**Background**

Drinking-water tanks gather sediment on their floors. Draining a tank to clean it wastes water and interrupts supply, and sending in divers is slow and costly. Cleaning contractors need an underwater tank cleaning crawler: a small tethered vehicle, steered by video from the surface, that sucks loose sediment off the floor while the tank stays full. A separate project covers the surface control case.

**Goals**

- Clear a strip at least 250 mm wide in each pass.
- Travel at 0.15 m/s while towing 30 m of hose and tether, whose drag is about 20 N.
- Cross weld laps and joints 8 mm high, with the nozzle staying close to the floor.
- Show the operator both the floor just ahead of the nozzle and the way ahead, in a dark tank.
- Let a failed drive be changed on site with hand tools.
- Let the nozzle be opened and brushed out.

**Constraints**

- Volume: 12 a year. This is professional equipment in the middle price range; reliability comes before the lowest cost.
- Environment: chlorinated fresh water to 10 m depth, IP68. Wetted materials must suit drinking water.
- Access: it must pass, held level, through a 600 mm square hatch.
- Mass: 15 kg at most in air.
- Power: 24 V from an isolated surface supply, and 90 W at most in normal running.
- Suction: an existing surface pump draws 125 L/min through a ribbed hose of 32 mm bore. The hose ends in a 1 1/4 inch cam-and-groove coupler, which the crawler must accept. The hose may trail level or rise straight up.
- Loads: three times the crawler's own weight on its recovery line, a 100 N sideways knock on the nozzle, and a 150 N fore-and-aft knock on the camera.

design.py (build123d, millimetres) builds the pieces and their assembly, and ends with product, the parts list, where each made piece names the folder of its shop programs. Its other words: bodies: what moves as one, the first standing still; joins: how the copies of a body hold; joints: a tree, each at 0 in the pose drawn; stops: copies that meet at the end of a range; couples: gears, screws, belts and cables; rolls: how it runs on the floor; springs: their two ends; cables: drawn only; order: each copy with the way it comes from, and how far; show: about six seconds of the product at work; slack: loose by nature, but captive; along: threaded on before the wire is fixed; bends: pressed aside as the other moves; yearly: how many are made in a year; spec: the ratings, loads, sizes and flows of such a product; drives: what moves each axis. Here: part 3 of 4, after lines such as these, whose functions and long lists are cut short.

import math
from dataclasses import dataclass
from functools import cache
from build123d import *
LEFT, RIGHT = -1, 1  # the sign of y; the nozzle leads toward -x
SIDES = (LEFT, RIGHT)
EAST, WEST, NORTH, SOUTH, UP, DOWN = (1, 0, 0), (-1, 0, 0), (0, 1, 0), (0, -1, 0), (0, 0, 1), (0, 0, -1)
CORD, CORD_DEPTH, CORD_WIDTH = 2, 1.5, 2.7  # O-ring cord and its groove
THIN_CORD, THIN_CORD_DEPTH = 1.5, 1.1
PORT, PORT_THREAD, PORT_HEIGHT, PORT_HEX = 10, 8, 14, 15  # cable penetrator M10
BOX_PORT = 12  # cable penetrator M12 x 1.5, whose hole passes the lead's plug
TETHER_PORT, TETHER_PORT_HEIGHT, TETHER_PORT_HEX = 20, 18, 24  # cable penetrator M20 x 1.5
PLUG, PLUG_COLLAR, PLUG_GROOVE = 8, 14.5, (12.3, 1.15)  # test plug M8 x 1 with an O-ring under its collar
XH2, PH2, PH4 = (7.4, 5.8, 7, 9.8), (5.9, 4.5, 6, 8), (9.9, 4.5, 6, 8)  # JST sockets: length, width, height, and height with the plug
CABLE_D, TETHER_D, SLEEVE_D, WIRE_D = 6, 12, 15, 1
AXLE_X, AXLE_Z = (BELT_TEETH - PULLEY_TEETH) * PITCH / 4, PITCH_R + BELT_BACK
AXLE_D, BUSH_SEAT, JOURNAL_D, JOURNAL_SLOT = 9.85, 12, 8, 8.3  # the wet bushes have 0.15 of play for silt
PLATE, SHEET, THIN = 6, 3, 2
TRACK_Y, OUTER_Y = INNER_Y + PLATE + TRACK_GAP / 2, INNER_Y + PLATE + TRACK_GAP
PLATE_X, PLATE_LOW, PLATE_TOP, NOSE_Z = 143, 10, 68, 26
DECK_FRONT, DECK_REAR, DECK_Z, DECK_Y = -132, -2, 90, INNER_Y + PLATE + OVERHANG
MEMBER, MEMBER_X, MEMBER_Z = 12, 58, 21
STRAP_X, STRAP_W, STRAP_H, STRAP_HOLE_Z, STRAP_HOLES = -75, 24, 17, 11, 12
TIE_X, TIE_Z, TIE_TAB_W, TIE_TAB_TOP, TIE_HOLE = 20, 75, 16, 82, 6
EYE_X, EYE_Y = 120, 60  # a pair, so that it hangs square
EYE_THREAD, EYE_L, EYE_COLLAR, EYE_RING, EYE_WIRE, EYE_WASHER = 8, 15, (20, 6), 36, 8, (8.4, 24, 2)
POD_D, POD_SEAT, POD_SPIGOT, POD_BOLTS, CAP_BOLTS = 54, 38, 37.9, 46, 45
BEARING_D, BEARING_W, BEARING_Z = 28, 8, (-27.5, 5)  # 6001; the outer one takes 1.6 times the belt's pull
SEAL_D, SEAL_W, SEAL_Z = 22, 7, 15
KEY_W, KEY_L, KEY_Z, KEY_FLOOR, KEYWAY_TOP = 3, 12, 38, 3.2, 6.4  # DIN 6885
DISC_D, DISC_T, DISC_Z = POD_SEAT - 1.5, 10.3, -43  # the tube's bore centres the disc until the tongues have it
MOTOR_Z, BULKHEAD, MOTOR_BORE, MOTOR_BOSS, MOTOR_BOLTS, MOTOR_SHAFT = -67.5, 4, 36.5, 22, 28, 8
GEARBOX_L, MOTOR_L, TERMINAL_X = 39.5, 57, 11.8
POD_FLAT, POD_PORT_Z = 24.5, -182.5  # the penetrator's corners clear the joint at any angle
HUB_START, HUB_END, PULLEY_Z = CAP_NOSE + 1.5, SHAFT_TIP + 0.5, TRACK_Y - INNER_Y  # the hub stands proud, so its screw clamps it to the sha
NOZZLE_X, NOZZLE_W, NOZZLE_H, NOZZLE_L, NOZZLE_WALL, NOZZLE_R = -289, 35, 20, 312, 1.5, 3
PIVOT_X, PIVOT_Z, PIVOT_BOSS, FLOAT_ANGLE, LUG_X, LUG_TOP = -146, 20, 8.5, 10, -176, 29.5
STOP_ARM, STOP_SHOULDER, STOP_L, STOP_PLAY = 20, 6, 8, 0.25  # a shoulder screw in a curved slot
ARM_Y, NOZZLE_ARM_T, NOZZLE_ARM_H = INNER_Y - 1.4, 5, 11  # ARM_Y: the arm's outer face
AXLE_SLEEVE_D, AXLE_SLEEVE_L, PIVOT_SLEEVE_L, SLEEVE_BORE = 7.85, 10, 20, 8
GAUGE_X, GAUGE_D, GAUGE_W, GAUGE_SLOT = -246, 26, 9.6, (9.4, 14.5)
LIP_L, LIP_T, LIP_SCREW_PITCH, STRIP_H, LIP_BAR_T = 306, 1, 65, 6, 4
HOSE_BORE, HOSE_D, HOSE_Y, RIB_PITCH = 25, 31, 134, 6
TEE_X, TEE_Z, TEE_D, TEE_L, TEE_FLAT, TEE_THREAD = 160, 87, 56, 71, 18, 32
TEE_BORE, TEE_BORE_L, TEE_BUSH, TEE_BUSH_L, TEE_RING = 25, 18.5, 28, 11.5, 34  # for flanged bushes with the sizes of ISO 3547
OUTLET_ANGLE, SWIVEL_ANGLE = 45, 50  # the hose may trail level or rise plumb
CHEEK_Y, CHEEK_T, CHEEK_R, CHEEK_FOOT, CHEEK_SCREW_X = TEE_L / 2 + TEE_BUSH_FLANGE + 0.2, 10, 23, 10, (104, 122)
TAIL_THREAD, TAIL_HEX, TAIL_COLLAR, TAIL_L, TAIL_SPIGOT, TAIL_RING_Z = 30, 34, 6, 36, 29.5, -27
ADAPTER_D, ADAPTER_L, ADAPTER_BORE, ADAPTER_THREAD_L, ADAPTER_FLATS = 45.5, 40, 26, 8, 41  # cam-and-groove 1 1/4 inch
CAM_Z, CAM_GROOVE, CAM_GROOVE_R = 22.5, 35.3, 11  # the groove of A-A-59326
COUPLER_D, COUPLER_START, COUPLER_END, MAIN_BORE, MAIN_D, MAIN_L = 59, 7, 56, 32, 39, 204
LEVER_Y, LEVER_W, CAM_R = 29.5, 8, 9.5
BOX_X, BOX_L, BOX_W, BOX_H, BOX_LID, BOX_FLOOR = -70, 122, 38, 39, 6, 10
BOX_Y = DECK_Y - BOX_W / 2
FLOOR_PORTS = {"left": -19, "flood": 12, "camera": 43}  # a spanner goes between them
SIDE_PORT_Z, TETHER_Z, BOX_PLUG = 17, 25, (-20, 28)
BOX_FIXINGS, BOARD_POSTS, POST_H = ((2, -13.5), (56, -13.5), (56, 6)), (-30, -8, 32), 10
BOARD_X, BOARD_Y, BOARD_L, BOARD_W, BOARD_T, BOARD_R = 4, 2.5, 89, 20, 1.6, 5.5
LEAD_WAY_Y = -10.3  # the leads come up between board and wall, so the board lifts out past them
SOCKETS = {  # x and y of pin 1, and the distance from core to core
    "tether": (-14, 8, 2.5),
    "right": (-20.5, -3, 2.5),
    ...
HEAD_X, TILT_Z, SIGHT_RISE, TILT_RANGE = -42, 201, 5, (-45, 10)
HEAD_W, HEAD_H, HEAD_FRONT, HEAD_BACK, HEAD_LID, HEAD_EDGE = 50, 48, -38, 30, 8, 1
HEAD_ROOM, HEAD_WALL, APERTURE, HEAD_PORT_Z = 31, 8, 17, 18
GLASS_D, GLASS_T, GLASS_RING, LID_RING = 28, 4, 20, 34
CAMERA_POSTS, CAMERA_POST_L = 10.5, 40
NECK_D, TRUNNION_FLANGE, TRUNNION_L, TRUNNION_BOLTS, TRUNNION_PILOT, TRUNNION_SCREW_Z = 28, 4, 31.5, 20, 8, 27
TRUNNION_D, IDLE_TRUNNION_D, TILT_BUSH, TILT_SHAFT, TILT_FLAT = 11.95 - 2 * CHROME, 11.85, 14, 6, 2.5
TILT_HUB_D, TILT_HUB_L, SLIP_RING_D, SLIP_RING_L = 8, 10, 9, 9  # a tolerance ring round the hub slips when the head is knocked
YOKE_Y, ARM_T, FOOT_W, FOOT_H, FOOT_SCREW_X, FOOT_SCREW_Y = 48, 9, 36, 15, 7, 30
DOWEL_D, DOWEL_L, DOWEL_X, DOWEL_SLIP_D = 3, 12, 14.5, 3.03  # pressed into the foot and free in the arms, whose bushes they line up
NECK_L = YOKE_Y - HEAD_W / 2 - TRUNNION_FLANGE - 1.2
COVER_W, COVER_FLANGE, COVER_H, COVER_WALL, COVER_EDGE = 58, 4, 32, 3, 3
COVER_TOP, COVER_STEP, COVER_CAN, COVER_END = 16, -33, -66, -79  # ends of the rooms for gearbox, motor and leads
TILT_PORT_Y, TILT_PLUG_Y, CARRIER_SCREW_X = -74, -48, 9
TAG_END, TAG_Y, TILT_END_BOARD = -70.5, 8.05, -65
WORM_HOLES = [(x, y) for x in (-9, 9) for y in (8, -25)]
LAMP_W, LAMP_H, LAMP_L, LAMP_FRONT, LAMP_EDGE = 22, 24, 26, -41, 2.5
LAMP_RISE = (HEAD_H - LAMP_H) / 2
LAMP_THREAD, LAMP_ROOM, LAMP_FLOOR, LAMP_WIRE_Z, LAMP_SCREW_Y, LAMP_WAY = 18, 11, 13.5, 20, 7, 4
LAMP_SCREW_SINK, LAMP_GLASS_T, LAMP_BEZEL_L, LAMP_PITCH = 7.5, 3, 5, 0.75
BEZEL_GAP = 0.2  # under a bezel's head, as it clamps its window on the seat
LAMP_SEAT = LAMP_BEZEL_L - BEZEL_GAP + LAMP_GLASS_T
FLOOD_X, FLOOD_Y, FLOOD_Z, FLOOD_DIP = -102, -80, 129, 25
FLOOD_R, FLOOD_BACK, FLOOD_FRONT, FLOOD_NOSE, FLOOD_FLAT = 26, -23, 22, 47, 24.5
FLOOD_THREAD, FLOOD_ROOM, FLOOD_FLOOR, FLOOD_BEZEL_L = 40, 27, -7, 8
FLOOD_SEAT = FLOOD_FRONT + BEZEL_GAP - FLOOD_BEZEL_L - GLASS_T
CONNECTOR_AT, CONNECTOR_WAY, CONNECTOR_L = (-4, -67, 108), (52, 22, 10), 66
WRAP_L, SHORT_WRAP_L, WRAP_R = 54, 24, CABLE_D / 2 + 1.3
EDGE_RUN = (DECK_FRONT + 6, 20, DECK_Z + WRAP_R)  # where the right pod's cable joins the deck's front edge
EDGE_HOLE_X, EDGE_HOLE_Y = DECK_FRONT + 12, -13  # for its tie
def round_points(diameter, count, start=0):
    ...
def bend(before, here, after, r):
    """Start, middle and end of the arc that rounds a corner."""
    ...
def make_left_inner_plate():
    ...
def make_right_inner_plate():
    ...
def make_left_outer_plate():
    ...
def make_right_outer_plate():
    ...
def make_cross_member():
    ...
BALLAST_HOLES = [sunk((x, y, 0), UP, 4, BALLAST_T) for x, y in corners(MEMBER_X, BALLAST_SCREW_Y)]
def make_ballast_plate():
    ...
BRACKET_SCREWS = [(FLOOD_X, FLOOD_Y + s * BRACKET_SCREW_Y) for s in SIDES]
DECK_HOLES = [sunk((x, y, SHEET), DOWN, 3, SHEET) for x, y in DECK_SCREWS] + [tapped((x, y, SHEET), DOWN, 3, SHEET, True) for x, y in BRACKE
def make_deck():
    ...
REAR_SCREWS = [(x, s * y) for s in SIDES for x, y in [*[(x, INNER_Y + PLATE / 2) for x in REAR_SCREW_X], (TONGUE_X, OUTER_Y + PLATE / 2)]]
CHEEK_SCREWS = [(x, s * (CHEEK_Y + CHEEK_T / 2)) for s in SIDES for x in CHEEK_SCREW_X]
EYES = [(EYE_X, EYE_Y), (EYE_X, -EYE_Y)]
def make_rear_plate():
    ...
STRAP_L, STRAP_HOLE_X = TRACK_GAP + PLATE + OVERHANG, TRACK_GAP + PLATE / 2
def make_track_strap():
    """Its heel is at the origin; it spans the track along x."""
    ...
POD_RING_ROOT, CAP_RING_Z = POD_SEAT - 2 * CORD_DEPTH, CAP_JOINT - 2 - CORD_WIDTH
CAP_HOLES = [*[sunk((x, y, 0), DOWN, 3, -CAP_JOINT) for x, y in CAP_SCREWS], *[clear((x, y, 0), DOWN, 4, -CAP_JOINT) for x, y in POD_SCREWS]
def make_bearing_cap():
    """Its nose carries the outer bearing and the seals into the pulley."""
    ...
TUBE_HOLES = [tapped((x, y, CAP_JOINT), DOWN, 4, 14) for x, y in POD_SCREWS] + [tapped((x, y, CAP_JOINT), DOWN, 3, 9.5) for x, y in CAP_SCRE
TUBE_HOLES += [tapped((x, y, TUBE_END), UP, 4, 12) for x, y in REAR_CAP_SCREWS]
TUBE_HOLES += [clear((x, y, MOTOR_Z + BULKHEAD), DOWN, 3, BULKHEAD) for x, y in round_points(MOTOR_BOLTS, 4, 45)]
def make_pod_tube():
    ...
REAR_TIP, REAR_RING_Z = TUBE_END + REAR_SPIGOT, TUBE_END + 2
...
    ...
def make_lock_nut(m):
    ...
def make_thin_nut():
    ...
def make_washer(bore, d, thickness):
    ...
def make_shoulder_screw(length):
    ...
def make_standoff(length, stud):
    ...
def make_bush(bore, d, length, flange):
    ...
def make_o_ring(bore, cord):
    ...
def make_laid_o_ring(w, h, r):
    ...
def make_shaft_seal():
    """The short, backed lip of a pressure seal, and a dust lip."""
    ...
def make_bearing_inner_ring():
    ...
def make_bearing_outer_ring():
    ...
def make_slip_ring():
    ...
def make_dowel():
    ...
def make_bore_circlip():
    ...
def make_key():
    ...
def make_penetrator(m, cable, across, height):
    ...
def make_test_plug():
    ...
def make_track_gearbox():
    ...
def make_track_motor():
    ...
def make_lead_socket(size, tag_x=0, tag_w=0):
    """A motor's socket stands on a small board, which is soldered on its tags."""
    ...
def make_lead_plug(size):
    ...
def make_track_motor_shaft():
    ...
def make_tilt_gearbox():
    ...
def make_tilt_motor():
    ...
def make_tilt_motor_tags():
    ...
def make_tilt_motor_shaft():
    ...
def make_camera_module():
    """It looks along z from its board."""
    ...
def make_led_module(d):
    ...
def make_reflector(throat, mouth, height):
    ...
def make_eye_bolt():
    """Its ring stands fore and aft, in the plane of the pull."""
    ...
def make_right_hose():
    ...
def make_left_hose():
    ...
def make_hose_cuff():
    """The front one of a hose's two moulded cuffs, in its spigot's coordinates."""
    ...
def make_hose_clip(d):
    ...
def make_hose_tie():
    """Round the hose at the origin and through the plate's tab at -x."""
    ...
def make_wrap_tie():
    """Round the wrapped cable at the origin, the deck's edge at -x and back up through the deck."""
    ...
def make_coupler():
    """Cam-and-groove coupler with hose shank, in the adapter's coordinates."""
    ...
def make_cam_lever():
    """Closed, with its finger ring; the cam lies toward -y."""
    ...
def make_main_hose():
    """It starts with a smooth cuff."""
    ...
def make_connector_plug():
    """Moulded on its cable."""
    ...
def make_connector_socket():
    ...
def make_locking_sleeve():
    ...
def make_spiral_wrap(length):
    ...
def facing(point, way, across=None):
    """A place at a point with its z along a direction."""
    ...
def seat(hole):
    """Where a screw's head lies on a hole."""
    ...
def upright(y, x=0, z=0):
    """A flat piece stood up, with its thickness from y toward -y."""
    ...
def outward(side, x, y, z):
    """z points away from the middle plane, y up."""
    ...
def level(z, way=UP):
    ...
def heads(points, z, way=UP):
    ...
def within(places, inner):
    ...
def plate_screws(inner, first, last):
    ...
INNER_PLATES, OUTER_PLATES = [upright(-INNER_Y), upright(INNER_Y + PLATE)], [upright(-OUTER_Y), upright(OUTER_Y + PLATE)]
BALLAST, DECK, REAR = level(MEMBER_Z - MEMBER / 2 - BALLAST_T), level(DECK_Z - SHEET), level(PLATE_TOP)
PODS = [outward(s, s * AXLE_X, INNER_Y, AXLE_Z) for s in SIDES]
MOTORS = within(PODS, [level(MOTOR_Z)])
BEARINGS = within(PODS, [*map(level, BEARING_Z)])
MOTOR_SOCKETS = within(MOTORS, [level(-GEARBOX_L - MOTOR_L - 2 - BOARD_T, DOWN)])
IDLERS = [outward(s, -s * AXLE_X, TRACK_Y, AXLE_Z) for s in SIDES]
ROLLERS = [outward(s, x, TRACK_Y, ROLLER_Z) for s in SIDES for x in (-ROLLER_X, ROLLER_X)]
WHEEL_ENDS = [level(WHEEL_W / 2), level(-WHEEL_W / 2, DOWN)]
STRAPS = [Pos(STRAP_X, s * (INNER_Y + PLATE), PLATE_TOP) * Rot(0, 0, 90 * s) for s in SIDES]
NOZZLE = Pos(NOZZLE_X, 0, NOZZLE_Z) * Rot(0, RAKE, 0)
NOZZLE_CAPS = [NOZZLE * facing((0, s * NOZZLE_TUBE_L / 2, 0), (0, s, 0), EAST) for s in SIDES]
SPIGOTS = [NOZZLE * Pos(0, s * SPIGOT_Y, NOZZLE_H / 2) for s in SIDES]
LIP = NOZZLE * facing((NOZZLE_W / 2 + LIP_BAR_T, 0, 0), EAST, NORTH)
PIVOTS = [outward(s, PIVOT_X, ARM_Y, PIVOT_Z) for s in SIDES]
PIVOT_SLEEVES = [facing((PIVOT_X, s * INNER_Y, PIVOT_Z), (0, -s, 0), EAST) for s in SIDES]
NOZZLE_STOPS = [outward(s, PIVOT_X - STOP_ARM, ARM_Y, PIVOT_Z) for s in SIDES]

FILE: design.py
GUSSETS = [NOZZLE * facing((NOZZLE_W / 2, s * (ARM_Y - NOZZLE_ARM_T), NOZZLE_H / 2 - NOZZLE_R - SHEET * (s == LEFT)), (0, 0, -s), EAST) for s in SIDES]
GAUGES = [outward(s, GAUGE_X, ARM_Y, GAUGE_D / 2) for s in SIDES]
TAILS = [facing((TEE_X, s * (CHEEK_Y + CHEEK_T), TEE_Z), (0, s, 0), EAST) for s in SIDES]
SWIVEL = Pos(TEE_X, 0, TEE_Z) * Rot(0, 90 - OUTLET_ANGLE, 0)
OUTLET = SWIVEL * level(TEE_FLAT)
TEE_ENDS = [facing((TEE_X, s * TEE_L / 2, TEE_Z), (0, s, 0), EAST) for s in SIDES]
BOX = Pos(BOX_X, BOX_Y, DECK_Z)
BOARD = BOX * level(BOX_FLOOR + POST_H)
ARMS = [outward(s, HEAD_X, YOKE_Y, TILT_Z) for s in SIDES]
COVER = ARMS[0] * level(ARM_T)
TILT_MOTOR = COVER * facing((0, 0, SHEET), DOWN, NORTH)
TILT_SOCKET = TILT_MOTOR * facing((TILT_END_BOARD - BOARD_T, 0, -12.5), WEST, NORTH)
TILT_SEAL = ARMS[0] * level(TILT_SEAL_DEPTH - NECK_L, DOWN)
SIGHT = facing((HEAD_X, 0, TILT_Z + SIGHT_RISE), EAST, NORTH)
FRAME, LID = SIGHT * level(HEAD_FRONT, DOWN), SIGHT * level(HEAD_BACK)
CAMERA = LID * level(-CAMERA_POST_L, DOWN)
CAMERA_SOCKET = LID * level(-CAMERA_POST_L)
TRUNNIONS = [facing((HEAD_X, s * HEAD_W / 2, TILT_Z), (0, s, 0), UP) for s in SIDES]
TILT_HUB = TRUNNIONS[0] * level(TRUNNION_L - TILT_HUB_L)
LAMPS = [SIGHT * Pos(s * (HEAD_W + LAMP_W) / 2, LAMP_RISE, LAMP_FRONT) * Rot(0, 0, 90 - 90 * s) for s in SIDES]
LAMP_LEDS = within(LAMPS, [level(LAMP_FLOOR, DOWN)])
BEAM = (-math.cos(math.radians(FLOOD_DIP)), 0, -math.sin(math.radians(FLOOD_DIP)))
FLOOD = facing((FLOOD_X, FLOOD_Y, FLOOD_Z), BEAM, NORTH)
FLOOD_LED = FLOOD * level(FLOOD_FLOOR) * Rot(0, 0, -90)
CONNECTOR = facing(CONNECTOR_AT, CONNECTOR_WAY)
UNIT_PORTS = {
    **{name: pod * facing(REAR_PORT.at, EAST, NORTH) for name, pod in zip(("left pod", "right pod"), PODS)},
    "tilt drive": ARMS[0] * facing((0, TILT_PORT_Y, 0), DOWN, EAST),
    "camera box": SIGHT * seat(HEAD_SIDE_HOLES[0]),
    "floodlight": FLOOD * seat(FLOOD_PORT),
}
BOX_PORTS = {**{name: BOX * facing((x, 0, 0), DOWN, NORTH) for name, x in FLOOR_PORTS.items()}, **{name: BOX * facing(port.at, SOUTH, EAST) for name, port in BOX_SIDE_PORTS.items()}}
PORTS = UNIT_PORTS | BOX_PORTS
TETHER = BOX * facing(BOX_TETHER_PORT.at, EAST, NORTH)
PLUGS = [*within(PODS, [facing(REAR_PLUG.at, WEST, NORTH)]), BOX * seat(BOX_TEST_PORT), ARMS[0] * facing((0, TILT_PLUG_Y, 0), DOWN), LID * level(HEAD_LID)]
FLOOD_KNEE = (PORTS["floodlight"] * level(PORT_HEIGHT + 7)).position
FLOOD_NECK = (CONNECTOR * level(-3)).position
FLOOD_RUN = (FLOOD_NECK - FLOOD_KNEE).normalized()
WRAPS = [facing(Vector(EDGE_RUN) + Vector(SOUTH) * 6, SOUTH), facing(FLOOD_KNEE + FLOOD_RUN * 7, FLOOD_RUN)]
EDGE_KNEE = (PORTS["right"] * level(PORT_HEIGHT + 8)).position
SHORT_WRAP = facing((EDGE_KNEE + EDGE_RUN) / 2, EDGE_KNEE - EDGE_RUN) * level(-SHORT_WRAP_L / 2)
RING_MIDDLE = CORD_DEPTH / 2  # a face O-ring's middle, below the face

CAP, BUTTON, SUNK, GRUB = "ISO4762", "ISO7380", "ISO10642", "ISO4026"
SCREWS = {  # standard, thread, length and the places of their heads; stainless A4-70, and set with threadlocker, which also parts them from the aluminium, where no lock nut holds them
    "Member screw": (SUNK, 5, 16, plate_screws(True, 3, 5)),
    "Inner axle screw": (SUNK, 5, 16, plate_screws(True, 1, 3)),
    "Outer axle screw": (SUNK, 5, 16, plate_screws(False, 1, 3)),
    "Jack screw": (CAP, 3, 40, plate_screws(True, 0, 1) + plate_screws(False, 0, 1)),
    "Pod screw": (SUNK, 4, 40, plate_screws(True, 5, 9)),
    "Ballast screw": (SUNK, 4, 12, within([BALLAST], [*map(seat, BALLAST_HOLES)])),
    "Deck screw": (SUNK, 3, 10, within([DECK], [*map(seat, DECK_HOLES[:4])])),
    "Rear plate screw": (BUTTON, 3, 10, heads(REAR_SCREWS, PLATE_TOP + SHEET)),
    "Strap top screw": (BUTTON, 3, 8, within(STRAPS, [Pos(STRAP_HOLE_X, 0, THIN)])),
    "Strap side screw": (BUTTON, 3, 8, within(STRAPS, [facing((THIN, s * STRAP_HOLES / 2, STRAP_HOLE_Z), EAST) for s in SIDES])),
    "Motor screw": (CAP, 3, 10, within(PODS, [*map(seat, TUBE_HOLES[-4:])])),
    "Bearing cap screw": (SUNK, 3, 30, within(PODS, [*map(seat, CAP_HOLES[:2])])),
    "Rear cap screw": (CAP, 4, 30, within(PODS, [*map(seat, REAR_HOLES)])),
    "Coupling screw": (GRUB, 5, 6, within(PODS, [seat(COUPLING_TAP) * level(-1)])),
    "Pulley screw": (BUTTON, 4, 12, within(PODS, [*map(seat, HUB_HOLES)])),
    "Hub screw": (SUNK, 4, 20, within(PODS, [level(HUB_END) * seat(HUB_WASHER_HOLE)])),
    "Pivot screw": (SUNK, 5, 35, plate_screws(True, 9, 10)),
    "Gauge axle": (BUTTON, 5, 25, within(GAUGES, [level(AXLE_SLEEVE_L + 2)])),
    "Lip screw": (BUTTON, 3, 6, within([LIP * level(LIP_T)], [*map(seat, STRIP_HOLES)])),
    "Nozzle cap screw": (BUTTON, 3, 12, within([NOZZLE], [*map(seat, NOZZLE_HOLES)])),
    "Swivel stop": (CAP, 5, 10, [facing((TEE_X + STOP_AT[0], s * CHEEK_Y, TEE_Z + STOP_AT[1]), (0, -s, 0)) for s in SIDES]),
    "Cheek screw": (CAP, 4, 20, heads(CHEEK_SCREWS, PLATE_TOP + SHEET + CHEEK_FOOT)),
    "Box screw": (CAP, 3, 8, within([BOX], heads(BOX_FIXINGS, -SHEET, DOWN))),
    "Board screw": (BUTTON, 3, 6, within([BOARD], heads([(x, 0) for x in BOARD_POSTS], BOARD_T))),
    "Junction lid screw": (SUNK, 3, 12, within([BOX * level(BOX_H)], [*map(seat, BOX_LID_HOLES)])),
    "Foot screw": (CAP, 5, 16, heads([(HEAD_X, s * FOOT_SCREW_Y) for s in SIDES], DECK_Z - SHEET, DOWN)),
    "Arm screw": (CAP, 4, 16, within(ARMS, [*map(seat, ARM_FOOT_HOLES)])),
    "Tilt motor screw": (SUNK, 3, 6, within([COVER], [*map(seat, CARRIER_HOLES)])),
    "Carrier screw": (CAP, 3, 8, within([COVER], heads([(s * CARRIER_SCREW_X, TILT_PORT_Y) for s in SIDES], SHEET))),
    "Cover screw": (CAP, 3, 10, within([COVER], heads(COVER_SCREWS, COVER_FLANGE))),
    "Trunnion screw": (SUNK, 3, 10, within(TRUNNIONS, [*map(seat, TRUNNION_HOLES)])),
    "Tilt stop": (CAP, 3, 8, [TRUNNIONS[1] * seat(TILT_STOP_TAP)]),
    "Window screw": (SUNK, 3, 8, within([FRAME], [*map(seat, FRAME_HOLES)])),
    "Camera lid screw": (SUNK, 3, 16, within([LID], [*map(seat, LID_OUTER_HOLES[:4])])),
    "Camera screw": (BUTTON, 3, 6, within([CAMERA], heads([(s * CAMERA_POSTS, 0) for s in SIDES], BOARD_T))),

    "Lamp screw": (CAP, 3, 20, within(LAMPS, [seat(h) * level(-LAMP_SCREW_SINK) for h in LAMP_SCREW_HOLES])),
    "Bracket screw": (BUTTON, 3, 5, heads(BRACKET_SCREWS, DECK_Z + THIN)),
    "Flood screw": (BUTTON, 4, 8, within([FLOOD], [seat(h) * level(THIN) for h in FLOOD_PIVOTS])),
}


def set_at(places, piece):
    return [place * piece for place in places]


def screws(name):
    standard, m, length, places = SCREWS[name]
    return set_at(places, make_screw(standard, m, length))


if __name__ == "__main__":
    assembly = Compound(children=[
        INNER_PLATES[0] * make_left_inner_plate(),  # Left inner plate-1
        INNER_PLATES[1] * make_right_inner_plate(),  # Right inner plate-1
        OUTER_PLATES[0] * make_left_outer_plate(),  # Left outer plate-1
        OUTER_PLATES[1] * make_right_outer_plate(),  # Right outer plate-1
        *set_at([Pos(x, 0, MEMBER_Z) for x in (-MEMBER_X, MEMBER_X)], make_cross_member()),  # Cross member
        BALLAST * make_ballast_plate(),  # Ballast plate-1
        DECK * make_deck(),  # Deck-1
        REAR * make_rear_plate(),  # Rear plate-1
        *set_at(STRAPS, make_track_strap()),  # Track strap
        *set_at(heads(EYES, PLATE_TOP + SHEET), make_eye_bolt()),  # Eye bolt
        *set_at(heads(EYES, PLATE_TOP, DOWN), make_washer(*EYE_WASHER)),  # Eye washer
        *set_at(heads(EYES, PLATE_TOP - EYE_WASHER[2], DOWN), make_lock_nut(EYE_THREAD)),  # Eye nut
        *set_at(PODS, make_bearing_cap()),  # Bearing cap
        *set_at(PODS, make_pod_tube()),  # Pod tube
        *set_at(PODS, make_rear_cap()),  # Rear cap
        *set_at(within(PODS, [level(z + CORD_WIDTH / 2) for z in (CAP_RING_Z, REAR_RING_Z)]), make_o_ring(POD_SEAT - 2 * CORD, CORD)),  # Pod O-ring
        *set_at(MOTORS, make_track_gearbox()),  # Track gearbox
        *set_at(MOTORS, make_track_motor()),  # Track motor
        *set_at(MOTORS, make_track_motor_shaft()),  # Track motor shaft
        *set_at(MOTOR_SOCKETS, make_lead_socket(XH2, TERMINAL_X, 3.2)),  # Track motor socket
        *set_at(MOTOR_SOCKETS, make_lead_plug(XH2)),  # Track motor plug
        *set_at(PODS, make_coupling_hub()),  # Coupling hub
        *set_at(within(PODS, [level(DISC_Z)]), make_coupling_disc()),  # Coupling disc
        *set_at(PODS, make_output_shaft()),  # Output shaft
        *set_at(BEARINGS, make_bearing_inner_ring()),  # Bearing inner ring
        *set_at(BEARINGS, make_bearing_outer_ring()),  # Bearing outer ring
        *set_at(within(PODS, [level(BEARING_Z[0], DOWN)]), make_bore_circlip()),  # Bore circlip
        *set_at([*within(PODS, [level(SEAL_Z), level(SEAL_Z + SEAL_W)]), TILT_SEAL * level(1)], make_shaft_seal()),  # Shaft seal
        *set_at(within(PODS, [facing((KEY_FLOOR, 0, KEY_Z), EAST, UP)]), make_key()),  # Key
        *set_at(PODS, make_pulley_hub()),  # Pulley hub
        *set_at(within(PODS, [level(PULLEY_Z)]), make_drive_pulley()),  # Drive pulley
        *set_at(within(PODS, [level(HUB_END)]), make_hub_washer()),  # Hub washer
        *set_at(IDLERS, make_idler_axle()),  # Idler axle
        *set_at(IDLERS, make_idler()),  # Idler
        *set_at(within(IDLERS, WHEEL_ENDS), make_bush(10, BUSH_SEAT, 10, 18)),  # Idler bush
        *set_at(ROLLERS, make_roller_axle()),  # Roller axle
        *set_at(ROLLERS, make_road_roller()),  # Road roller
        *set_at(within(ROLLERS, WHEEL_ENDS), make_bush(10, BUSH_SEAT, 10, 18)),  # Roller bush
        *set_at([outward(s, 0, TRACK_Y, AXLE_Z) for s in SIDES], make_track_belt()),  # Track belt
        NOZZLE * make_nozzle_tube(),  # Nozzle tube-1
        *set_at(NOZZLE_CAPS, make_nozzle_cap()),  # Nozzle cap
        *set_at(SPIGOTS, make_nozzle_spigot()),  # Nozzle spigot
        *set_at([upright(y, PIVOT_X, PIVOT_Z) for y in (NOZZLE_ARM_T - ARM_Y, ARM_Y)], make_nozzle_arm()),  # Nozzle arm
        *set_at(GUSSETS, make_nozzle_gusset()),  # Nozzle gusset
        *set_at(PIVOTS, make_bush(SLEEVE_BORE, ARM_BUSH.d, 5.5, 15)),  # Pivot bush
        *set_at(PIVOT_SLEEVES, make_pivot_sleeve()),  # Pivot sleeve
        PIVOT_SLEEVES[0] * make_left_nozzle_spring(),  # Left nozzle spring-1
        PIVOT_SLEEVES[1] * make_right_nozzle_spring(),  # Right nozzle spring-1
        *set_at(within(PIVOT_SLEEVES, [level(PIVOT_SLEEVE_L)]), make_washer(5.3, 10, 1)),  # Pivot washer
        *set_at(within(PIVOT_SLEEVES, [level(PIVOT_SLEEVE_L + 1)]), make_lock_nut(5)),  # Pivot nut
        *set_at(within(GAUGES, [level(1)]), make_axle_sleeve()),  # Axle sleeve
        *set_at(NOZZLE_STOPS, make_shoulder_screw(STOP_L)),  # Nozzle stop
        *set_at(within(NOZZLE_STOPS, [level(-NOZZLE_ARM_T, DOWN)]), make_thin_nut()),  # Stop nut
        LIP * level(-LIP_BAR_T / 2) * make_lip_bar(),  # Lip bar-1
        LIP * make_nozzle_lip(),  # Nozzle lip-1
        LIP * level(LIP_T) * make_lip_strip(),  # Lip strip-1
        *set_at(within(GAUGES, [level(0), level(AXLE_SLEEVE_L + 1), level(-NOZZLE_ARM_T, DOWN)]), make_washer(5.3, 10, 1)),  # Gauge washer
        *set_at(within(GAUGES, [level(1.2)]), make_gauge_wheel()),  # Gauge wheel
        *set_at(within(GAUGES, [level(-NOZZLE_ARM_T - 1, DOWN)]), make_lock_nut(5)),  # Gauge nut
        make_left_hose(),  # Left hose-1
        make_right_hose(),  # Right hose-1
        *set_at(SPIGOTS, make_hose_cuff()),  # Hose cuff
        *set_at([*within(SPIGOTS, [level(11) * Rot(0, 0, 90)]), *within(TAILS, [level(17)])], make_hose_clip(HOSE_D)),  # Hose clip
        *set_at([facing((TIE_X, s * HOSE_Y, TEE_Z), (s, 0, 0), (0, s, 0)) for s in SIDES], make_hose_tie()),  # Hose tie
        *set_at([upright(y, TEE_X, TEE_Z) for y in (-CHEEK_Y, CHEEK_Y + CHEEK_T)], make_swivel_cheek()),  # Swivel cheek
        *set_at(heads(CHEEK_SCREWS, PLATE_TOP, DOWN), make_lock_nut(4)),  # Cheek nut
        *set_at(TAILS, make_hose_tail()),  # Hose tail
        *set_at(within(TAILS, [level(TAIL_RING_Z + CORD_WIDTH / 2)]), make_o_ring(TEE_BORE - 2 * CORD, CORD)),  # Swivel O-ring
        SWIVEL * facing((0, 0, 0), NORTH, UP) * make_swivel_tee(),  # Swivel tee-1
        *set_at(TEE_ENDS, make_bush(TEE_BORE, TEE_BUSH, TEE_BUSH_L, 35)),  # Swivel bush
        OUTLET * level(-RING_MIDDLE) * make_o_ring(TEE_RING, CORD),  # Adapter O-ring-1
        OUTLET * make_coupler_adapter(),  # Coupler adapter-1
        OUTLET * make_coupler(),  # Coupler-1
        OUTLET * level(ADAPTER_L - 0.8) * make_washer(34, ADAPTER_D + 0.5, 5),  # Coupler gasket-1
        *set_at([OUTLET * Rot(0, 0, turn) * Pos(0, LEVER_Y, CAM_Z) for turn in (180, 0)], make_cam_lever()),  # Cam lever
        OUTLET * level(COUPLER_END) * make_main_hose(),  # Main hose-1
        OUTLET * level(COUPLER_END + 8) * make_hose_clip(MAIN_D),  # Main hose clip-1
        BOX * make_junction_box(),  # Junction box-1
        BOX * level(BOX_H - RING_MIDDLE) * make_laid_o_ring(*BOX_SEAL),  # Junction O-ring-1
        BOX * level(BOX_H) * make_junction_lid(),  # Junction lid-1
        *set_at([BOX * Pos(x, 0, BOX_FLOOR) for x in BOARD_POSTS], make_standoff(POST_H, 6)),  # Board standoff
        BOARD * make_terminal_board(),  # Terminal board-1
        *set_at(UNIT_PORTS.values(), make_penetrator(PORT, CABLE_D, PORT_HEX, PORT_HEIGHT)),  # Penetrator
        *set_at(BOX_PORTS.values(), make_penetrator(BOX_PORT, CABLE_D, PORT_HEX, PORT_HEIGHT)),  # Box penetrator
        TETHER * make_penetrator(TETHER_PORT, TETHER_D, TETHER_PORT_HEX, TETHER_PORT_HEIGHT),  # Tether penetrator-1
        *set_at(within(PLUGS, [level(PLUG_GROOVE[1] / 2)]), make_o_ring(PLUG, THIN_CORD)),  # Plug ring
        *set_at(PLUGS, make_test_plug()),  # Test plug
        Pos(HEAD_X, 0, DECK_Z) * make_yoke_foot(),  # Yoke foot-1
        *set_at([Pos(HEAD_X, 0, DECK_Z) * seat(h) * level(-DOWEL_L / 2) for h in FOOT_DOWEL_HOLES], make_dowel()),  # Dowel
        ARMS[0] * make_drive_arm(),  # Drive arm-1
        ARMS[1] * make_idle_arm(),  # Idle arm-1
        *set_at([TILT_SEAL, ARMS[1] * level(-NECK_L, DOWN)], make_bush(12, TILT_BUSH, 12, 20)),  # Tilt bush
        ARMS[0] * level(-NECK_L, DOWN) * make_washer(12.2, NECK_D - 1, 1),  # Thrust washer-1
        COVER * make_motor_carrier(),  # Motor carrier-1
        TILT_MOTOR * make_tilt_gearbox(),  # Tilt gearbox-1
        TILT_MOTOR * make_tilt_motor(),  # Tilt motor-1
        TILT_MOTOR * make_tilt_motor_tags(),  # Tilt motor tags-1
        TILT_MOTOR * make_tilt_motor_shaft(),  # Tilt motor shaft-1
        TILT_SOCKET * make_lead_socket(PH2, TAG_Y, 2.8),  # Tilt motor socket-1
        TILT_SOCKET * make_lead_plug(PH2),  # Tilt motor plug-1
        COVER * Pos(0, COVER_MIDDLE, -RING_MIDDLE) * make_laid_o_ring(*COVER_SEAL),  # Cover O-ring-1
        COVER * make_tilt_cover(),  # Tilt cover-1
        TRUNNIONS[0] * make_trunnion(),  # Trunnion-1
        TILT_HUB * level((TILT_HUB_L - SLIP_RING_L) / 2) * make_slip_ring(),  # Tolerance ring-1
        TILT_HUB * make_tilt_hub(),  # Tilt hub-1
        TRUNNIONS[1] * make_idle_trunnion(),  # Idle trunnion-1
        SIGHT * make_camera_box(),  # Camera box-1
        SIGHT * level(HEAD_FRONT + GLASS_T + RING_MIDDLE) * make_o_ring(GLASS_RING, CORD),  # Window O-ring-1
        SIGHT * level(HEAD_FRONT) * make_camera_window(),  # Camera window-1
        FRAME * make_window_frame(),  # Window frame-1
        LID * level(-RING_MIDDLE) * make_o_ring(LID_RING, CORD),  # Lid O-ring-1
        LID * make_camera_lid(),  # Camera lid-1
        *set_at(within([LID], [*map(seat, LID_INNER_HOLES)]), make_standoff(CAMERA_POST_L, 4)),  # Camera standoff
        CAMERA * make_camera_module(),  # Camera module-1
        CAMERA_SOCKET * make_lead_socket(PH4),  # Camera socket-1
        CAMERA_SOCKET * make_lead_plug(PH4),  # Camera plug-1
        *set_at(LAMPS, make_lamp_block()),  # Lamp block
        *set_at(within(LAMPS, [seat(LAMP_CROSS_HOLE) * level(-THIN_CORD_DEPTH / 2)]), make_o_ring(5, THIN_CORD)),  # Lamp O-ring
        *set_at(within(LAMPS, [seat(LAMP_CROSS_HOLE) * level(-LEAD_SLEEVE_IN)]), make_washer(LAMP_WAY - 1, LAMP_WAY + 0.1, LEAD_SLEEVE_L)),  # Lead sleeve
        *set_at(LAMP_LEDS, make_led_module(LAMP_ROOM - 1)),  # Lamp LED
        *set_at(within(LAMP_LEDS, [level(BOARD_T)]), make_reflector(5, 9, 3.8)),  # Lamp reflector
        *set_at(within(LAMPS, [level(LAMP_SEAT + THIN_CORD_DEPTH / 2)]), make_o_ring(LAMP_RING, THIN_CORD)),  # Lamp gasket
        *set_at(within(LAMPS, [level(LAMP_SEAT - LAMP_GLASS_T)]), make_lamp_window()),  # Lamp window
        *set_at(within(LAMPS, [level(-BEZEL_GAP, DOWN)]), make_lamp_bezel()),  # Lamp bezel
        Pos(FLOOD_X, FLOOD_Y, DECK_Z) * Rot(0, 0, 90) * make_flood_bracket(),  # Flood bracket-1
        FLOOD * make_flood_body(),  # Flood body-1
        FLOOD_LED * make_led_module(FLOOD_ROOM - 1),  # Flood LED-1
        FLOOD_LED * level(BOARD_T) * make_reflector(11, 25, 14),  # Flood reflector-1
        FLOOD * level(FLOOD_SEAT - RING_MIDDLE) * make_o_ring(FLOOD_RING, CORD),  # Flood gasket-1
        FLOOD * level(FLOOD_SEAT) * make_flood_window(),  # Flood window-1
        FLOOD * level(FLOOD_FRONT + BEZEL_GAP) * make_flood_bezel(),  # Flood bezel-1
        CONNECTOR * make_connector_plug(),  # Connector plug-1
        CONNECTOR * make_connector_socket(),  # Connector socket-1
        CONNECTOR * make_locking_sleeve(),  # Locking sleeve-1
        *set_at(WRAPS, make_spiral_wrap(WRAP_L)),  # Spiral wrap
        SHORT_WRAP * make_spiral_wrap(SHORT_WRAP_L),  # Short wrap-1
        facing((EDGE_RUN[0], EDGE_HOLE_Y, EDGE_RUN[2]), SOUTH, EAST) * make_wrap_tie(),  # Wrap tie-1
        *screws("Member screw"),  # Member screw
        *screws("Inner axle screw"),  # Inner axle screw
        *screws("Outer axle screw"),  # Outer axle screw
        *screws("Jack screw"),  # Jack screw
        *screws("Pod screw"),  # Pod screw
        *screws("Ballast screw"),  # Ballast screw
        *screws("Deck screw"),  # Deck screw
        *screws("Rear plate screw"),  # Rear plate screw
        *screws("Strap top screw"),  # Strap top screw
        *screws("Strap side screw"),  # Strap side screw
        *screws("Motor screw"),  # Motor screw
        *screws("Bearing cap screw"),  # Bearing cap screw
        *screws("Rear cap screw"),  # Rear cap screw
        *screws("Coupling screw"),  # Coupling screw
        *screws("Pulley screw"),  # Pulley screw
        *screws("Hub screw"),  # Hub screw
        *screws("Lip screw"),  # Lip screw
        *screws("Nozzle cap screw"),  # Nozzle cap screw
        *screws("Pivot screw"),  # Pivot screw
        *screws("Gauge axle"),  # Gauge axle
        *screws("Swivel stop"),  # Swivel stop
        *screws("Cheek screw"),  # Cheek screw
        *screws("Box screw"),  # Box screw
        *screws("Board screw"),  # Board screw
        *screws("Junction lid screw"),  # Junction lid screw
        *screws("Foot screw"),  # Foot screw
        *screws("Arm screw"),  # Arm screw
        *screws("Tilt motor screw"),  # Tilt motor screw
        *screws("Carrier screw"),  # Carrier screw
        *screws("Cover screw"),  # Cover screw
        *screws("Trunnion screw"),  # Trunnion screw
        *screws("Tilt stop"),  # Tilt stop
        *screws("Window screw"),  # Window screw
        *screws("Camera lid screw"),  # Camera lid screw
        *screws("Camera screw"),  # Camera screw
        *screws("Lamp screw"),  # Lamp screw
        *screws("Bracket screw"),  # Bracket screw
        *screws("Flood screw"),  # Flood screw
    ])


# ---- Cables
def spot(place, x=0, y=0, z=0):
    return (place * Pos(x, y, z)).position


def run(d, way, radius, held=0, finish="black rubber", by="camera"):
    """A cable along corner points; its first few points move with another body than the frame."""
    way = [*map(Vector, way)]
    points = [(way[0], way[1] - way[0])]
    for before, here, after in zip(way, way[1:], way[2:]):
        start, _, end = bend(before, here, after, radius)
        points += [(start, here - before), (end, after - here)]
    points.append((way[-1], way[-1] - way[-2]))
    points = [now for last, now in zip([None, *points], points) if not last or (now[0] - last[0]).length > d / 4]
    return {"d": d, "finish": finish, "through": [[by if k < held else "frame", [*at], [*heading.normalized()]] for k, (at, heading) in enumerate(points)]}


def inside(port):
    return spot(PORTS[port], z=-PORT_THREAD)


def beyond(port, reach):
    return spot(PORTS[port], z=PORT_HEIGHT + reach)


def pin(socket, k, z=BOARD_T):
    x, y, pitch = SOCKETS[socket]
    return spot(BOARD, x + k * pitch, y, z)


def core(way, k=0, held=0):
    return run(WIRE_D, way, 3.1 * WIRE_D, held, CORE_COLOURS[k % len(CORE_COLOURS)])


def box_cores(port):
    """From a penetrator in the junction box, over the board, down into the port's socket."""
    count, place = CORES[port], TETHER if port == "tether" else PORTS[port]
    for k, (x, y) in enumerate(round_points(5 if port == "tether" else 2.6, count)):
        start, knee, top = spot(place, x, y, -PORT_THREAD), spot(place, x, y, -PORT_THREAD - 6), pin(port, k, 13.5 + k % 4 * 1.1)
        if port in FLOOR_PORTS:
            gap = spot(BOX, FLOOR_PORTS[port] + 1.1 * (k - count / 2), LEAD_WAY_Y)
            rise = [(gap.X, gap.Y, knee.Z), (gap.X, gap.Y, top.Z)]
        elif port == "tilt":  # it faces the board's edge, and turns up in front of it
            start, knee = spot(place, x, y, 2 - PORT_THREAD), spot(place, x, y, -PORT_THREAD - 1.5)
            rise = [(knee.X, knee.Y, top.Z)]
        else:
            rise = [(knee.X, knee.Y, top.Z)] * (top.Z - knee.Z > 8)
        yield core([start, knee, *rise, top, pin(port, k)], k)


def pod_core(pod, s, k):
    """A turn of slack in the rear cap lets it be drawn back to reach the plug."""
    r, z, x = 9 + 0.6 * s, POD_PORT_Z - 1, 1.25 * s
    turn = [(POD_FLAT - PORT_THREAD, -0.6 * s), (r, -0.6 * s), (r, r), (-r, r), (-r, -r), (x, -r), (x, 0)]
    return core([*[spot(pod, u, v, z) for u, v in turn], spot(pod, x, 0, MOTOR_Z - GEARBOX_L - MOTOR_L - 2 - BOARD_T - XH2[3])], k)


def tilt_core(s, k):
    way = [(TILT_PORT_Y, SHEET + ARM_T - PORT_THREAD), (TILT_PORT_Y, -2), (COVER_END + 1.1, -6.5), (COVER_END + 1.1, -12.5)]
    return core([*[spot(TILT_MOTOR, x, s, z) for x, z in way], spot(TILT_MOTOR, TILT_END_BOARD - BOARD_T - PH2[3], s, -12.5)], k)


def head_core(points, k):
    return core([spot(SIGHT, *p) for p in points], k, math.inf)


def camera_core(x, k):
    """A turn of slack lets the lid come right out with the camera on it."""
    turn = [(-11, HEAD_PORT_Z - 1), (-11, 27), (9, 27), (9, 11), (-8, 11), (-8, 4), (0, 4), (0, HEAD_BACK - CAMERA_POST_L + PH4[3])]
    return head_core([(0.6 * x, HEAD_MOUTH, HEAD_PORT_Z - 1), *[(x, y, z) for y, z in turn]], k)


def to_lamp(side, rise):
    """Through the camera box's wall and the lamp block to the LED's pad."""
    x, y, z = side * ((HEAD_W + LAMP_W) / 2 + LAMP_LEAD_X), LAMP_RISE + rise, LAMP_FRONT + LAMP_WIRE_Z
    return [(x, y, z), (x, y, LAMP_FRONT + LAMP_FLOOR - BOARD_T)]


BEND, LOW = 3.1 * CABLE_D, DECK_Z - PORT_HEIGHT - 20  # cables run below the deck at LOW
CORES = {"left": 2, "right": 2, "tilt": 2, "flood": 2, "camera": 6, "tether": 14}
CORE_COLOURS = ("red plastic", "black plastic", "yellow plastic", "white plastic", "brown plastic", "blue plastic")
SLEEVE_START = (51, 99, 249)
LOOP_WAY = [(32, BOX_Y, DECK_Z + TETHER_Z), (78, 115, 125), (122, 181, 154), (113, 240, 210), (57, 152, 269), SLEEVE_START]
SLEEVE_WAY = [SLEEVE_START, (48, 64, 236), (63, -18, 179), (117, -174, 152), (189, -301, 146), (279, -401, 163)]
HEAD_MOUTH, LAMP_LEVEL = PORT_THREAD - HEAD_H / 2, LAMP_FRONT + LAMP_WIRE_Z
JACKETS = [
    run(TETHER_D, [spot(TETHER, z=-PORT_THREAD), *LOOP_WAY], 4 * TETHER_D),
    run(SLEEVE_D, SLEEVE_WAY, 6 * SLEEVE_D),
    run(CABLE_D, [inside("left pod"), beyond("left pod", 45), (-26, 20, 36), (-76, 20, 42), (-89, 50, 57), beyond("left", 19), inside("left")], BEND),  # a service loop: the box lifts and the pod drops out with it connected
    run(CABLE_D, [inside("right"), EDGE_KNEE, EDGE_RUN, (EDGE_RUN[0], -95, EDGE_RUN[2] + 1), (18, -92, EDGE_RUN[2] + 1), beyond("right pod", 40), inside("right pod")], BEND),
    run(CABLE_D, [inside("tilt drive"), beyond("tilt drive", 16), (-68, -2, 134), beyond("tilt", 18), inside("tilt")], BEND),  # over the deck, so the yoke comes off with it
    run(CABLE_D, [inside("camera box"), beyond("camera box", 30), (30, 5, 132), (25, 25, LOW), beyond("camera", 20), inside("camera")], BEND, 2),
    run(CABLE_D, [spot(CONNECTOR, z=CONNECTOR_L / 2), FLOOD_NECK, FLOOD_KNEE, inside("floodlight")], BEND, 1, by="connector"),
    run(CABLE_D, [*[spot(CONNECTOR, z=z) for z in (CONNECTOR_L / 2, CONNECTOR_L + 26)], (66, 0, 62), (-60, 45, LOW - 4), beyond("flood", 22), inside("flood")], BEND, 1, by="connector"),
]
WIRES = [
    *[wire for port in CORES for wire in box_cores(port)],
    *[pod_core(pod, s, k) for pod in PODS for k, s in enumerate(SIDES)],
    *[tilt_core(s, k) for k, s in enumerate(SIDES)],
    *[core([inside("floodlight") + Vector(NORTH) * s, spot(FLOOD, s, 8.5, -4.5), spot(FLOOD, 6 * s, 8, -3.5), spot(FLOOD, 9 * s, 5, FLOOD_FLOOR + BOARD_T)], k) for k, s in enumerate(SIDES)],
    *[camera_core(x, k) for k, x in enumerate((-3, -1, 1, 3))],
    *[head_core([(s, HEAD_MOUTH, HEAD_PORT_Z + 1), (5 * s, LAMP_RISE + 0.7, HEAD_PORT_Z + 1), (s, LAMP_RISE + 0.7, LAMP_LEVEL), *to_lamp(s, 0.7)], k + 4) for k, s in enumerate(SIDES)],
    head_core([*to_lamp(LEFT, -0.7)[::-1], *to_lamp(RIGHT, -0.7)], 3),
]
EYE_TOP, LANYARD_KNOT = PLATE_TOP + SHEET + EYE_RING - EYE_WIRE - 1, (58, 30, 208)
CORDS = [
    run(3, [(EYE_X, EYE_Y, EYE_TOP), (117, 55, 120), (78, 42, 185), LANYARD_KNOT], 20),  # the lanyard, which takes the tether's pull to the eye bolts
    run(3, [(EYE_X, -EYE_Y, EYE_TOP), (100, -52, 125), (62, -5, 172), LANYARD_KNOT], 20),  # its left leg
    run(3, [(44, 72, 240), (32, 70, 233), (27, 60, 222), (32, 47, 213), (46, 34, 212)], 10),  # a spare loop of the lanyard
]


# ---- The product
ALUMINIUM, STAINLESS, ACETAL = "aluminium 6061-T6", "stainless steel 316", "acetal (POM)"

MADE = [  # material, finish and pieces
    (ALUMINIUM, "aluminium", ["Left inner plate", "Right inner plate", "Left outer plate", "Right outer plate", "Bearing cap", "Pod tube", "Rear cap", "Swivel cheek", "Swivel tee", "Yoke foot", "Drive arm", "Idle arm", "Tilt cover", "Camera box", "Camera lid", "Lamp block"]),
    (ALUMINIUM, "black anodised", ["Junction box", "Junction lid", "Window frame", "Lamp bezel", "Flood body", "Flood bezel"]),
    (STAINLESS, "stainless steel", ["Cross member", "Ballast plate", "Deck", "Rear plate", "Track strap", "Coupling hub", "Output shaft", "Pulley hub", "Hub washer", "Idler axle", "Roller axle", "Nozzle tube", "Nozzle spigot", "Nozzle arm", "Nozzle gusset", "Pivot sleeve", "Axle sleeve", "Lip bar", "Lip strip", "Hose tail", "Coupler adapter", "Motor carrier", "Trunnion", "Idle trunnion", "Tilt hub", "Flood bracket"]),
    ("stainless spring steel 301", "stainless steel", ["Left nozzle spring", "Right nozzle spring"]),
    ("phosphor bronze", "bronze", ["Coupling disc"]),
    (ACETAL, "white plastic", ["Drive pulley", "Idler", "Road roller", "Nozzle cap"]),
    (ACETAL, "black plastic", ["Gauge wheel"]),
    ("acrylic", "clear", ["Camera window", "Lamp window", "Flood window"]),
    ("rubber EPDM", "black rubber", ["Nozzle lip"]),
    ("FR4", "green plastic", ["Terminal board"]),
]


def thread(male, d, pitch, start, end):
    return {"male": male, "d": d, "pitch": pitch, "from": [*start], "to": [*end]}


def stud(d, pitch, length, start=0):
    return thread(True, d, pitch, (0, 0, -start), (0, 0, -length))


def nut_thread(hole):
    return thread(False, hole.tap, hole.pitch, hole.at, Vector(hole.at) + Vector(hole.along) * hole.tap_depth)


def bought(name, material, finish, grams=None, **more):
    return {"bought": name, "material": material, "finish": finish, **({"grams": grams} if grams else {}), **more}


def stainless(name, grams=None, **more):
    return bought(name, STAINLESS, "stainless steel", grams, **more)


def rubber(name, grams=None):
    return bought(name, "rubber EPDM", "black rubber", grams)


def plain_bush(size, grams):
    # Sold oversize for an H7 hole, and kept in by what its flange runs against; drawn at the hole's size
    return bought(f"flanged plain bush {size}, acetal, for use under water", ACETAL, "dark grey plastic", grams)


TRACK_DRIVE, TILT_DRIVE = "planetary gear motor 36 mm, 24 V 1.6 A, 60 rpm, 3 N m", "worm gear motor 24 V 10 rpm, 1 N m, 46 x 32, shaft 6 mm"
BOARD_CAMERA = "board camera with M12 lens, 12 V 1.2 W, video over a twisted pair"
SUCTION_HOSE = "clear food-grade suction hose 25 x 31 with cuffs, folded TPU wall 0.6 on a stainless wire helix, for 0.75 bar of vacuum and bends of R23"
CAMLOCK, WET_CONNECTOR = "cam-and-groove coupler type C 1 1/4 inch, polypropylene", "wet-mate in-line connector, 2 pins, 10 A, with locking sleeve"
PLANNED_THREADS = {
    "Swivel cheek": [nut_thread(CHEEK_TAPS[0])],
    "Hose tail": [stud(TAIL_THREAD, 1.5, CHEEK_T, 2.5)],
    "Swivel tee": [nut_thread(TEE_PORT)],
    "Coupler adapter": [stud(TEE_THREAD, 1.5, ADAPTER_THREAD_L, 2.5)],
    "Lamp block": [nut_thread(LAMP_TAP)],
    "Lamp bezel": [stud(LAMP_THREAD, LAMP_BEZEL.pitch, LAMP_BEZEL_L, LAMP_BEZEL.relief)],
    "Flood body": [thread(False, FLOOD_THREAD, FLOOD_BEZEL.pitch, (0, 0, FLOOD_FRONT), (0, 0, FLOOD_THREAD_END))],
    "Flood bezel": [stud(FLOOD_THREAD, FLOOD_BEZEL.pitch, FLOOD_BEZEL_L, FLOOD_BEZEL.relief)],
}
PIECES = {
    **{name: {"folder": name.lower().replace(" ", "_"), "material": material, "finish": finish, **({"threads": PLANNED_THREADS[name]} if name in PLANNED_THREADS else {})} for material, finish, names in MADE for name in names},
    **{name: stainless(f"{standard} M{m}x{length} A4") for name, (standard, m, length, _) in SCREWS.items()},
    "Eye bolt": stainless("lifting eye bolt M8 x 15, ring 36 mm, stainless A4", 48, threads=[stud(EYE_THREAD, 1.25, EYE_L)]),
    "Eye washer": stainless("large washer ISO7093 M8, 24 x 2, stainless A4", 6.3),
    "Eye nut": stainless("ISO7040 M8"),
    "Dowel": stainless("ISO2338 3x12"),
    "Cheek nut": stainless("ISO10511 M4"),
    "Pivot nut": stainless("ISO7040 M5"),
    "Gauge nut": stainless("ISO7040 M5"),
    "Stop nut": stainless("ISO4035 M5"),
    "Pivot washer": stainless("ISO7089 M5"),
    "Gauge washer": stainless("ISO7089 M5"),
    "Nozzle stop": stainless("shoulder screw 6 x 8, M5, stainless A4", 5.5, threads=[stud(5, 0.8, 9.5, 2)]),
    "Track gearbox": bought(TRACK_DRIVE, "steel and zinc", "steel", 181.7, threads=[thread(False, 3, 0.5, (x, y, 0), (x, y, -7)) for x, y in round_points(MOTOR_BOLTS, 4, 45)]),
    "Track motor": bought(TRACK_DRIVE, "zinc steel", "grey zinc steel", 215),
    "Track motor shaft": bought(TRACK_DRIVE, "steel C45", "steel", 11),
    "Track motor socket": bought("motor end board with JST XH 2-way socket, 3 A", "FR4 and PA6", "white plastic", 1),
    "Track motor plug": bought("keyed plug JST XHP-2, 3 A, crimped on its lead", "PA6", "white plastic", 0.2),
    "Tilt gearbox": bought(TILT_DRIVE, "zinc alloy", "zinc alloy", 95, threads=[thread(False, 3, 0.5, (y, x, 0), (y, x, -5)) for x, y in WORM_HOLES]),
    "Tilt motor": bought(TILT_DRIVE, "nickel steel", "nickel", 52),
    "Tilt motor tags": bought(TILT_DRIVE, "brass", "brass", 0.2),
    "Tilt motor shaft": bought(TILT_DRIVE, "steel", "steel", 8.6),
    "Tilt motor socket": bought("motor end board with JST PH 2-way socket, 2 A", "FR4 and PA6", "white plastic", 0.6),
    "Tilt motor plug": bought("keyed plug JST PHR-2, 2 A, crimped on its lead", "PA6", "white plastic", 0.1),
    "Tolerance ring": bought("tolerance ring 8 x 9 x 9, stainless, slips at 1.5 N m", "stainless spring steel 301", "stainless steel", 0.4, flexible=True),
    "Bearing inner ring": {"bought": "BEARING 6001"},
    "Bearing outer ring": {"bought": "BEARING 6001"},
    "Bore circlip": bought("bore circlip DIN 472 28 x 1.2, groove 29.4 x 1.3", "spring steel", "blackened spring steel", 1.8, flexible=True),
    "Shaft seal": bought("rotary shaft seal 12 x 22 x 7, short-lipped pressure type BABSL for 5 bar, stainless spring, nbr", "rubber NBR", "black rubber", 4.1),
    "Key": stainless("parallel key DIN6885 A 3 x 3 x 12, stainless A4", 0.8),
    "Idler bush": plain_bush("10 x 12 x 10, flange 18", 0.7),
    "Roller bush": plain_bush("10 x 12 x 10, flange 18", 0.7),
    "Pivot bush": plain_bush("8 x 10 x 5.5, flange 15", 0.3),
    "Tilt bush": plain_bush("12 x 14 x 12, flange 20", 1),
    "Swivel bush": plain_bush("25 x 28 x 11.5, flange 35", 2.7),
    "Thrust washer": bought("ptfe washer 12.2 x 27 x 1", "PTFE", "white plastic", 1),
    "Track belt": bought("timing belt T10, 40 wide, endless, 620 long, 62 teeth, polyurethane with guide rib and 3 mm backing", "TPU", "#1f9a72 rubber", 200, flexible=True),
    "Pod O-ring": rubber("ORING 34x2"),
    "Lid O-ring": rubber("ORING 34x2"),
    "Window O-ring": rubber("ORING 20x2"),
    "Swivel O-ring": rubber("ORING 21x2"),
    "Adapter O-ring": rubber("ORING 34x2"),
    "Lamp O-ring": rubber("ORING 5x1.5"),
    "Junction O-ring": rubber("O-ring 81 x 2, EPDM, laid in its groove", 1),
    "Cover O-ring": rubber("O-ring 82 x 2, EPDM, laid in its groove", 1),
    "Lead sleeve": bought("silicone insulating sleeve 3 x 4, cut to 20", "silicone", "white rubber", 0.1),
    "Lamp gasket": rubber("ORING 13x1.5"),
    "Flood gasket": rubber("ORING 30x2"),
    "Plug ring": rubber("ORING 8x1.5"),
    "Test plug": stainless("O-ring screw plug M8x1, collar 14.5, stainless A4, hexagon socket 4", 7, threads=[stud(PLUG, 1, 8)]),
    "Penetrator": bought("compression cable gland (penetrator) M10 for 6 mm cable, 10 bar, with its face seal", ALUMINIUM, "black anodised", 6, threads=[stud(PORT, 1.5, PORT_THREAD)]),
    "Box penetrator": bought("compression cable gland (penetrator) M12 x 1.5 for 6 mm cable, 10 bar, with its face seal", ALUMINIUM, "black anodised", 7, threads=[stud(BOX_PORT, 1.5, PORT_THREAD)]),
    "Tether penetrator": bought("compression cable gland (penetrator) M20 x 1.5 for 12 mm cable, 10 bar, with its face seal", ALUMINIUM, "black anodised", 17, threads=[stud(TETHER_PORT, 1.5, PORT_THREAD)]),
    "Board standoff": bought("male-female hexagon standoff M3 x 10 + 6, 5.5 across flats, brass", "brass", "brass", 2.2, threads=[stud(3, 0.5, 6), thread(False, 3, 0.5, (0, 0, POST_H), (0, 0, POST_H - 6))]),
    "Camera standoff": bought("male-female hexagon standoff M3 x 40 + 4, 5.5 across flats, brass", "brass", "brass", 8.7, threads=[stud(3, 0.5, 4), thread(False, 3, 0.5, (0, 0, CAMERA_POST_L), (0, 0, CAMERA_POST_L - 6))]),
    "Camera module": bought(BOARD_CAMERA, "FR4 and plastic", "black plastic", 9),
    "Camera socket": bought(BOARD_CAMERA, "PA6", "white plastic", 0.2),
    "Camera plug": bought("keyed plug JST PHR-4, 2 A, crimped on its lead", "PA6", "white plastic", 0.2),
    "Lamp LED": bought("white LED module 10 mm, 3 V 1 W, 350 mA", "aluminium", "white plastic", 0.5),
    "Flood LED": bought("white LED module 26 mm, 12 V 4 W, 350 mA", "aluminium", "white plastic", 2.5),
    "Lamp reflector": bought("LED reflector 10 mm", "PC", "chrome", 0.1),
    "Flood reflector": bought("LED reflector 26 mm", "PC", "chrome", 0.6),
    "Connector plug": bought(WET_CONNECTOR, "rubber CR", "black rubber", 14),
    "Connector socket": bought(WET_CONNECTOR, "rubber CR", "black rubber", 14),
    "Locking sleeve": bought(WET_CONNECTOR, ACETAL, "#e8401c plastic", 15),
    **{name: bought(f"spiral cable wrap 6 mm, polyethylene, cut to {length}", "LDPE", "#8fc8ee plastic", grams, flexible=True) for name, length, grams in (("Spiral wrap", WRAP_L, 1), ("Short wrap", SHORT_WRAP_L, 0.4))},
    "Left hose": bought(SUCTION_HOSE, "TPU", "clear", 95),
    "Right hose": bought(SUCTION_HOSE, "TPU", "clear", 95),
    "Hose cuff": bought(SUCTION_HOSE, "TPU", "clear", 5.4),
    "Main hose": bought("ribbed suction hose 32 mm, TPE", "TPE", "white plastic", 80),
    "Hose clip": stainless("ear hose clip 31 mm, stainless", 4.2, flexible=True),
    "Main hose clip": stainless("ear hose clip 39 mm, stainless", 5, flexible=True),
    "Hose tie": bought("cable tie 3.6 x 200, nylon", "PA6", "black plastic", 0.8, flexible=True),
    "Wrap tie": bought("cable tie 3.6 x 100, nylon", "PA6", "white plastic", 0.4, flexible=True),
    "Coupler": bought(CAMLOCK, "PP", "black plastic", 90),
    "Cam lever": stainless(CAMLOCK, 29),
    "Coupler gasket": rubber(CAMLOCK, 4.5),
}


def copies(name, count=1, batch=0):
    """The names of a batch of a piece's copies."""
    return [f"{name}-{batch * count + k + 1}" for k in range(count)]


def every(name):
    return copies(name, len(SCREWS[name][3]))


def both(*names):
    return [copy for name in names for copy in copies(name, 2)]


def one(*names, batch=0):
    return [f"{name}-{batch + 1}" for name in names]


def hinge(name, at, on="frame", **more):
    return {"name": name, "type": "hinge", "on": on, "moves": name, "at": [*at], "axis": [*NORTH], **more}


def put(names, way, travel):
    return {"put": [names] if isinstance(names, str) else names, "from": [*way], "travel": travel}


def laid(names, how):
    return {"put": names, "in_place": how}


def axis_of(place):
    return spot(place, z=1) - place.position


def drive_in(name, count=None, batch=0, more=0):
    """A step for a batch of screws that go in side by side."""
    _, _, length, places = SCREWS[name]
    count = count or len(places)
    return put(copies(name, count, batch), axis_of(places[batch * count]), length + 2 + more)


def group(name, steps, way=None, travel=None):
    return [{"group": name, "steps": steps}, put("@" + name, way, travel) if way else {"put": ["@" + name]}]


def first(name):
    return {"put": [name]}


def penetrator(port):
    name, ports = ("Penetrator", UNIT_PORTS) if port in UNIT_PORTS else ("Box penetrator", BOX_PORTS)
    return put(f"{name}-{[*ports].index(port) + 1}", axis_of(ports[port]), PORT_THREAD + 2)


def test_plug(k):
    way = axis_of(PLUGS[k])
    return group(f"test plug {k + 1}", [first(f"Test plug-{k + 1}"), put(f"Plug ring-{k + 1}", -way, 10)], way, 10)


def wheel_steps(wheel, bush, k):
    out = (0, SIDES[k // 2 if wheel == "Road roller" else k], 0)
    return [first(f"{wheel}-{k + 1}"), put(f"{bush}-{2 * k + 1}", out, 12), put(f"{bush}-{2 * k + 2}", -Vector(out), 12)]


def side_steps(k):
    return [first(f"{NAMES[k].title()} inner plate-1"), put(copies("Roller axle", 2, k), (0, SIDES[k], 0), 10), drive_in("Inner axle screw", 2, k)]


def pod_steps(k):
    n, side, out, inward = k + 1, NAMES[k], (0, SIDES[k], 0), (0, -SIDES[k], 0)
    shaft = [first(f"Output shaft-{n}"), *[put(one("Bearing inner ring", "Bearing outer ring", batch=2 * k + j), way, 45) for j, way in enumerate((inward, out))]]
    cap = [first(f"Bearing cap-{n}"), put(f"Pod O-ring-{2 * k + 1}", inward, 10), *[put(seal, out, 18) for seal in copies("Shaft seal", 2, k)], *group(f"{side} shaft", shaft, inward, 80), put(f"Bore circlip-{n}", inward, 12)]
    motor = [{"put": one("Track gearbox", "Track motor", "Track motor shaft", batch=k)}, put(f"Track motor socket-{n}", inward, 8), put(f"Coupling hub-{n}", out, 15), drive_in("Coupling screw", 1, k)]
    rear = [first(f"Rear cap-{n}"), put(f"Pod O-ring-{2 * n}", out, 10), penetrator(f"{side} pod"), *test_plug(k)]
    return [
        first(f"Pod tube-{n}"), *group(f"{side} motor", motor, inward, 140), drive_in("Motor screw", 4, k, 42), put(f"Track motor plug-{n}", inward, 8), *group(f"{side} rear cap", rear, inward, 16), drive_in("Rear cap screw", 4, k),
        put(f"Coupling disc-{n}", out, 25), *group(f"{side} bearing cap", cap, out, 20), drive_in("Bearing cap screw", 2, k),
    ]


def gauge_steps(k):
    n, out, inward, (near, far, back) = k + 1, (0, SIDES[k], 0), (0, -SIDES[k], 0), copies("Gauge washer", 3, k)
    axle = [first(f"Gauge axle-{n}"), *[put(name, inward, 26) for name in (far, f"Axle sleeve-{n}", f"Gauge wheel-{n}", near)]]
    return [put(f"Pivot bush-{n}", out, 8), *group(f"{NAMES[k]} gauge", axle, out, 15), put(back, inward, 10), put(f"Gauge nut-{n}", inward, 10)]


def pivot_steps(k):
    n, out, inward = k + 1, (0, SIDES[k], 0), (0, -SIDES[k], 0)
    return [
        put(f"Pivot sleeve-{n}", inward, 12), drive_in("Pivot screw", 1, k), put(f"Nozzle stop-{n}", out, 20), put(f"Stop nut-{n}", inward, 8),
        put(f"{NAMES[k].title()} nozzle spring-1", inward, 25), *[put(name, inward, 12) for name in one("Pivot washer", "Pivot nut", batch=k)],
    ]


def track_steps(k):
    n, side, out = k + 1, NAMES[k], (0, SIDES[k], 0)
    pulley = [first(f"Drive pulley-{n}"), put(f"Pulley hub-{n}", out, 45), drive_in("Pulley screw", 3, k, 8)]
    return [
        put(f"Key-{n}", (-SIDES[k], 0, 0), 6), *group(f"{side} pulley", pulley, out, 45), put(f"Hub washer-{n}", out, 12), drive_in("Hub screw", 1, k, 8),
        *[step for j in (2 * k, 2 * k + 1) for step in group(f"roller {j + 1}", wheel_steps("Road roller", "Roller bush", j), out, 48)],
        put(f"Idler axle-{n}", out, 10), *group(f"{side} idler", wheel_steps("Idler", "Idler bush", k), out, 52),
        laid([f"Track belt-{n}"], "wound"),  # endless: it is hung on the pulley, and the idler is laid in it before its axle goes through
        put(f"{side.title()} outer plate-1", out, 10), drive_in("Outer axle screw", 2, k), drive_in("Jack screw", 1, k), drive_in("Jack screw", 1, k + 2),
        put(f"Track strap-{n}", UP, 25), drive_in("Strap side screw", 2, k), drive_in("Strap top screw", 1, k),
    ]
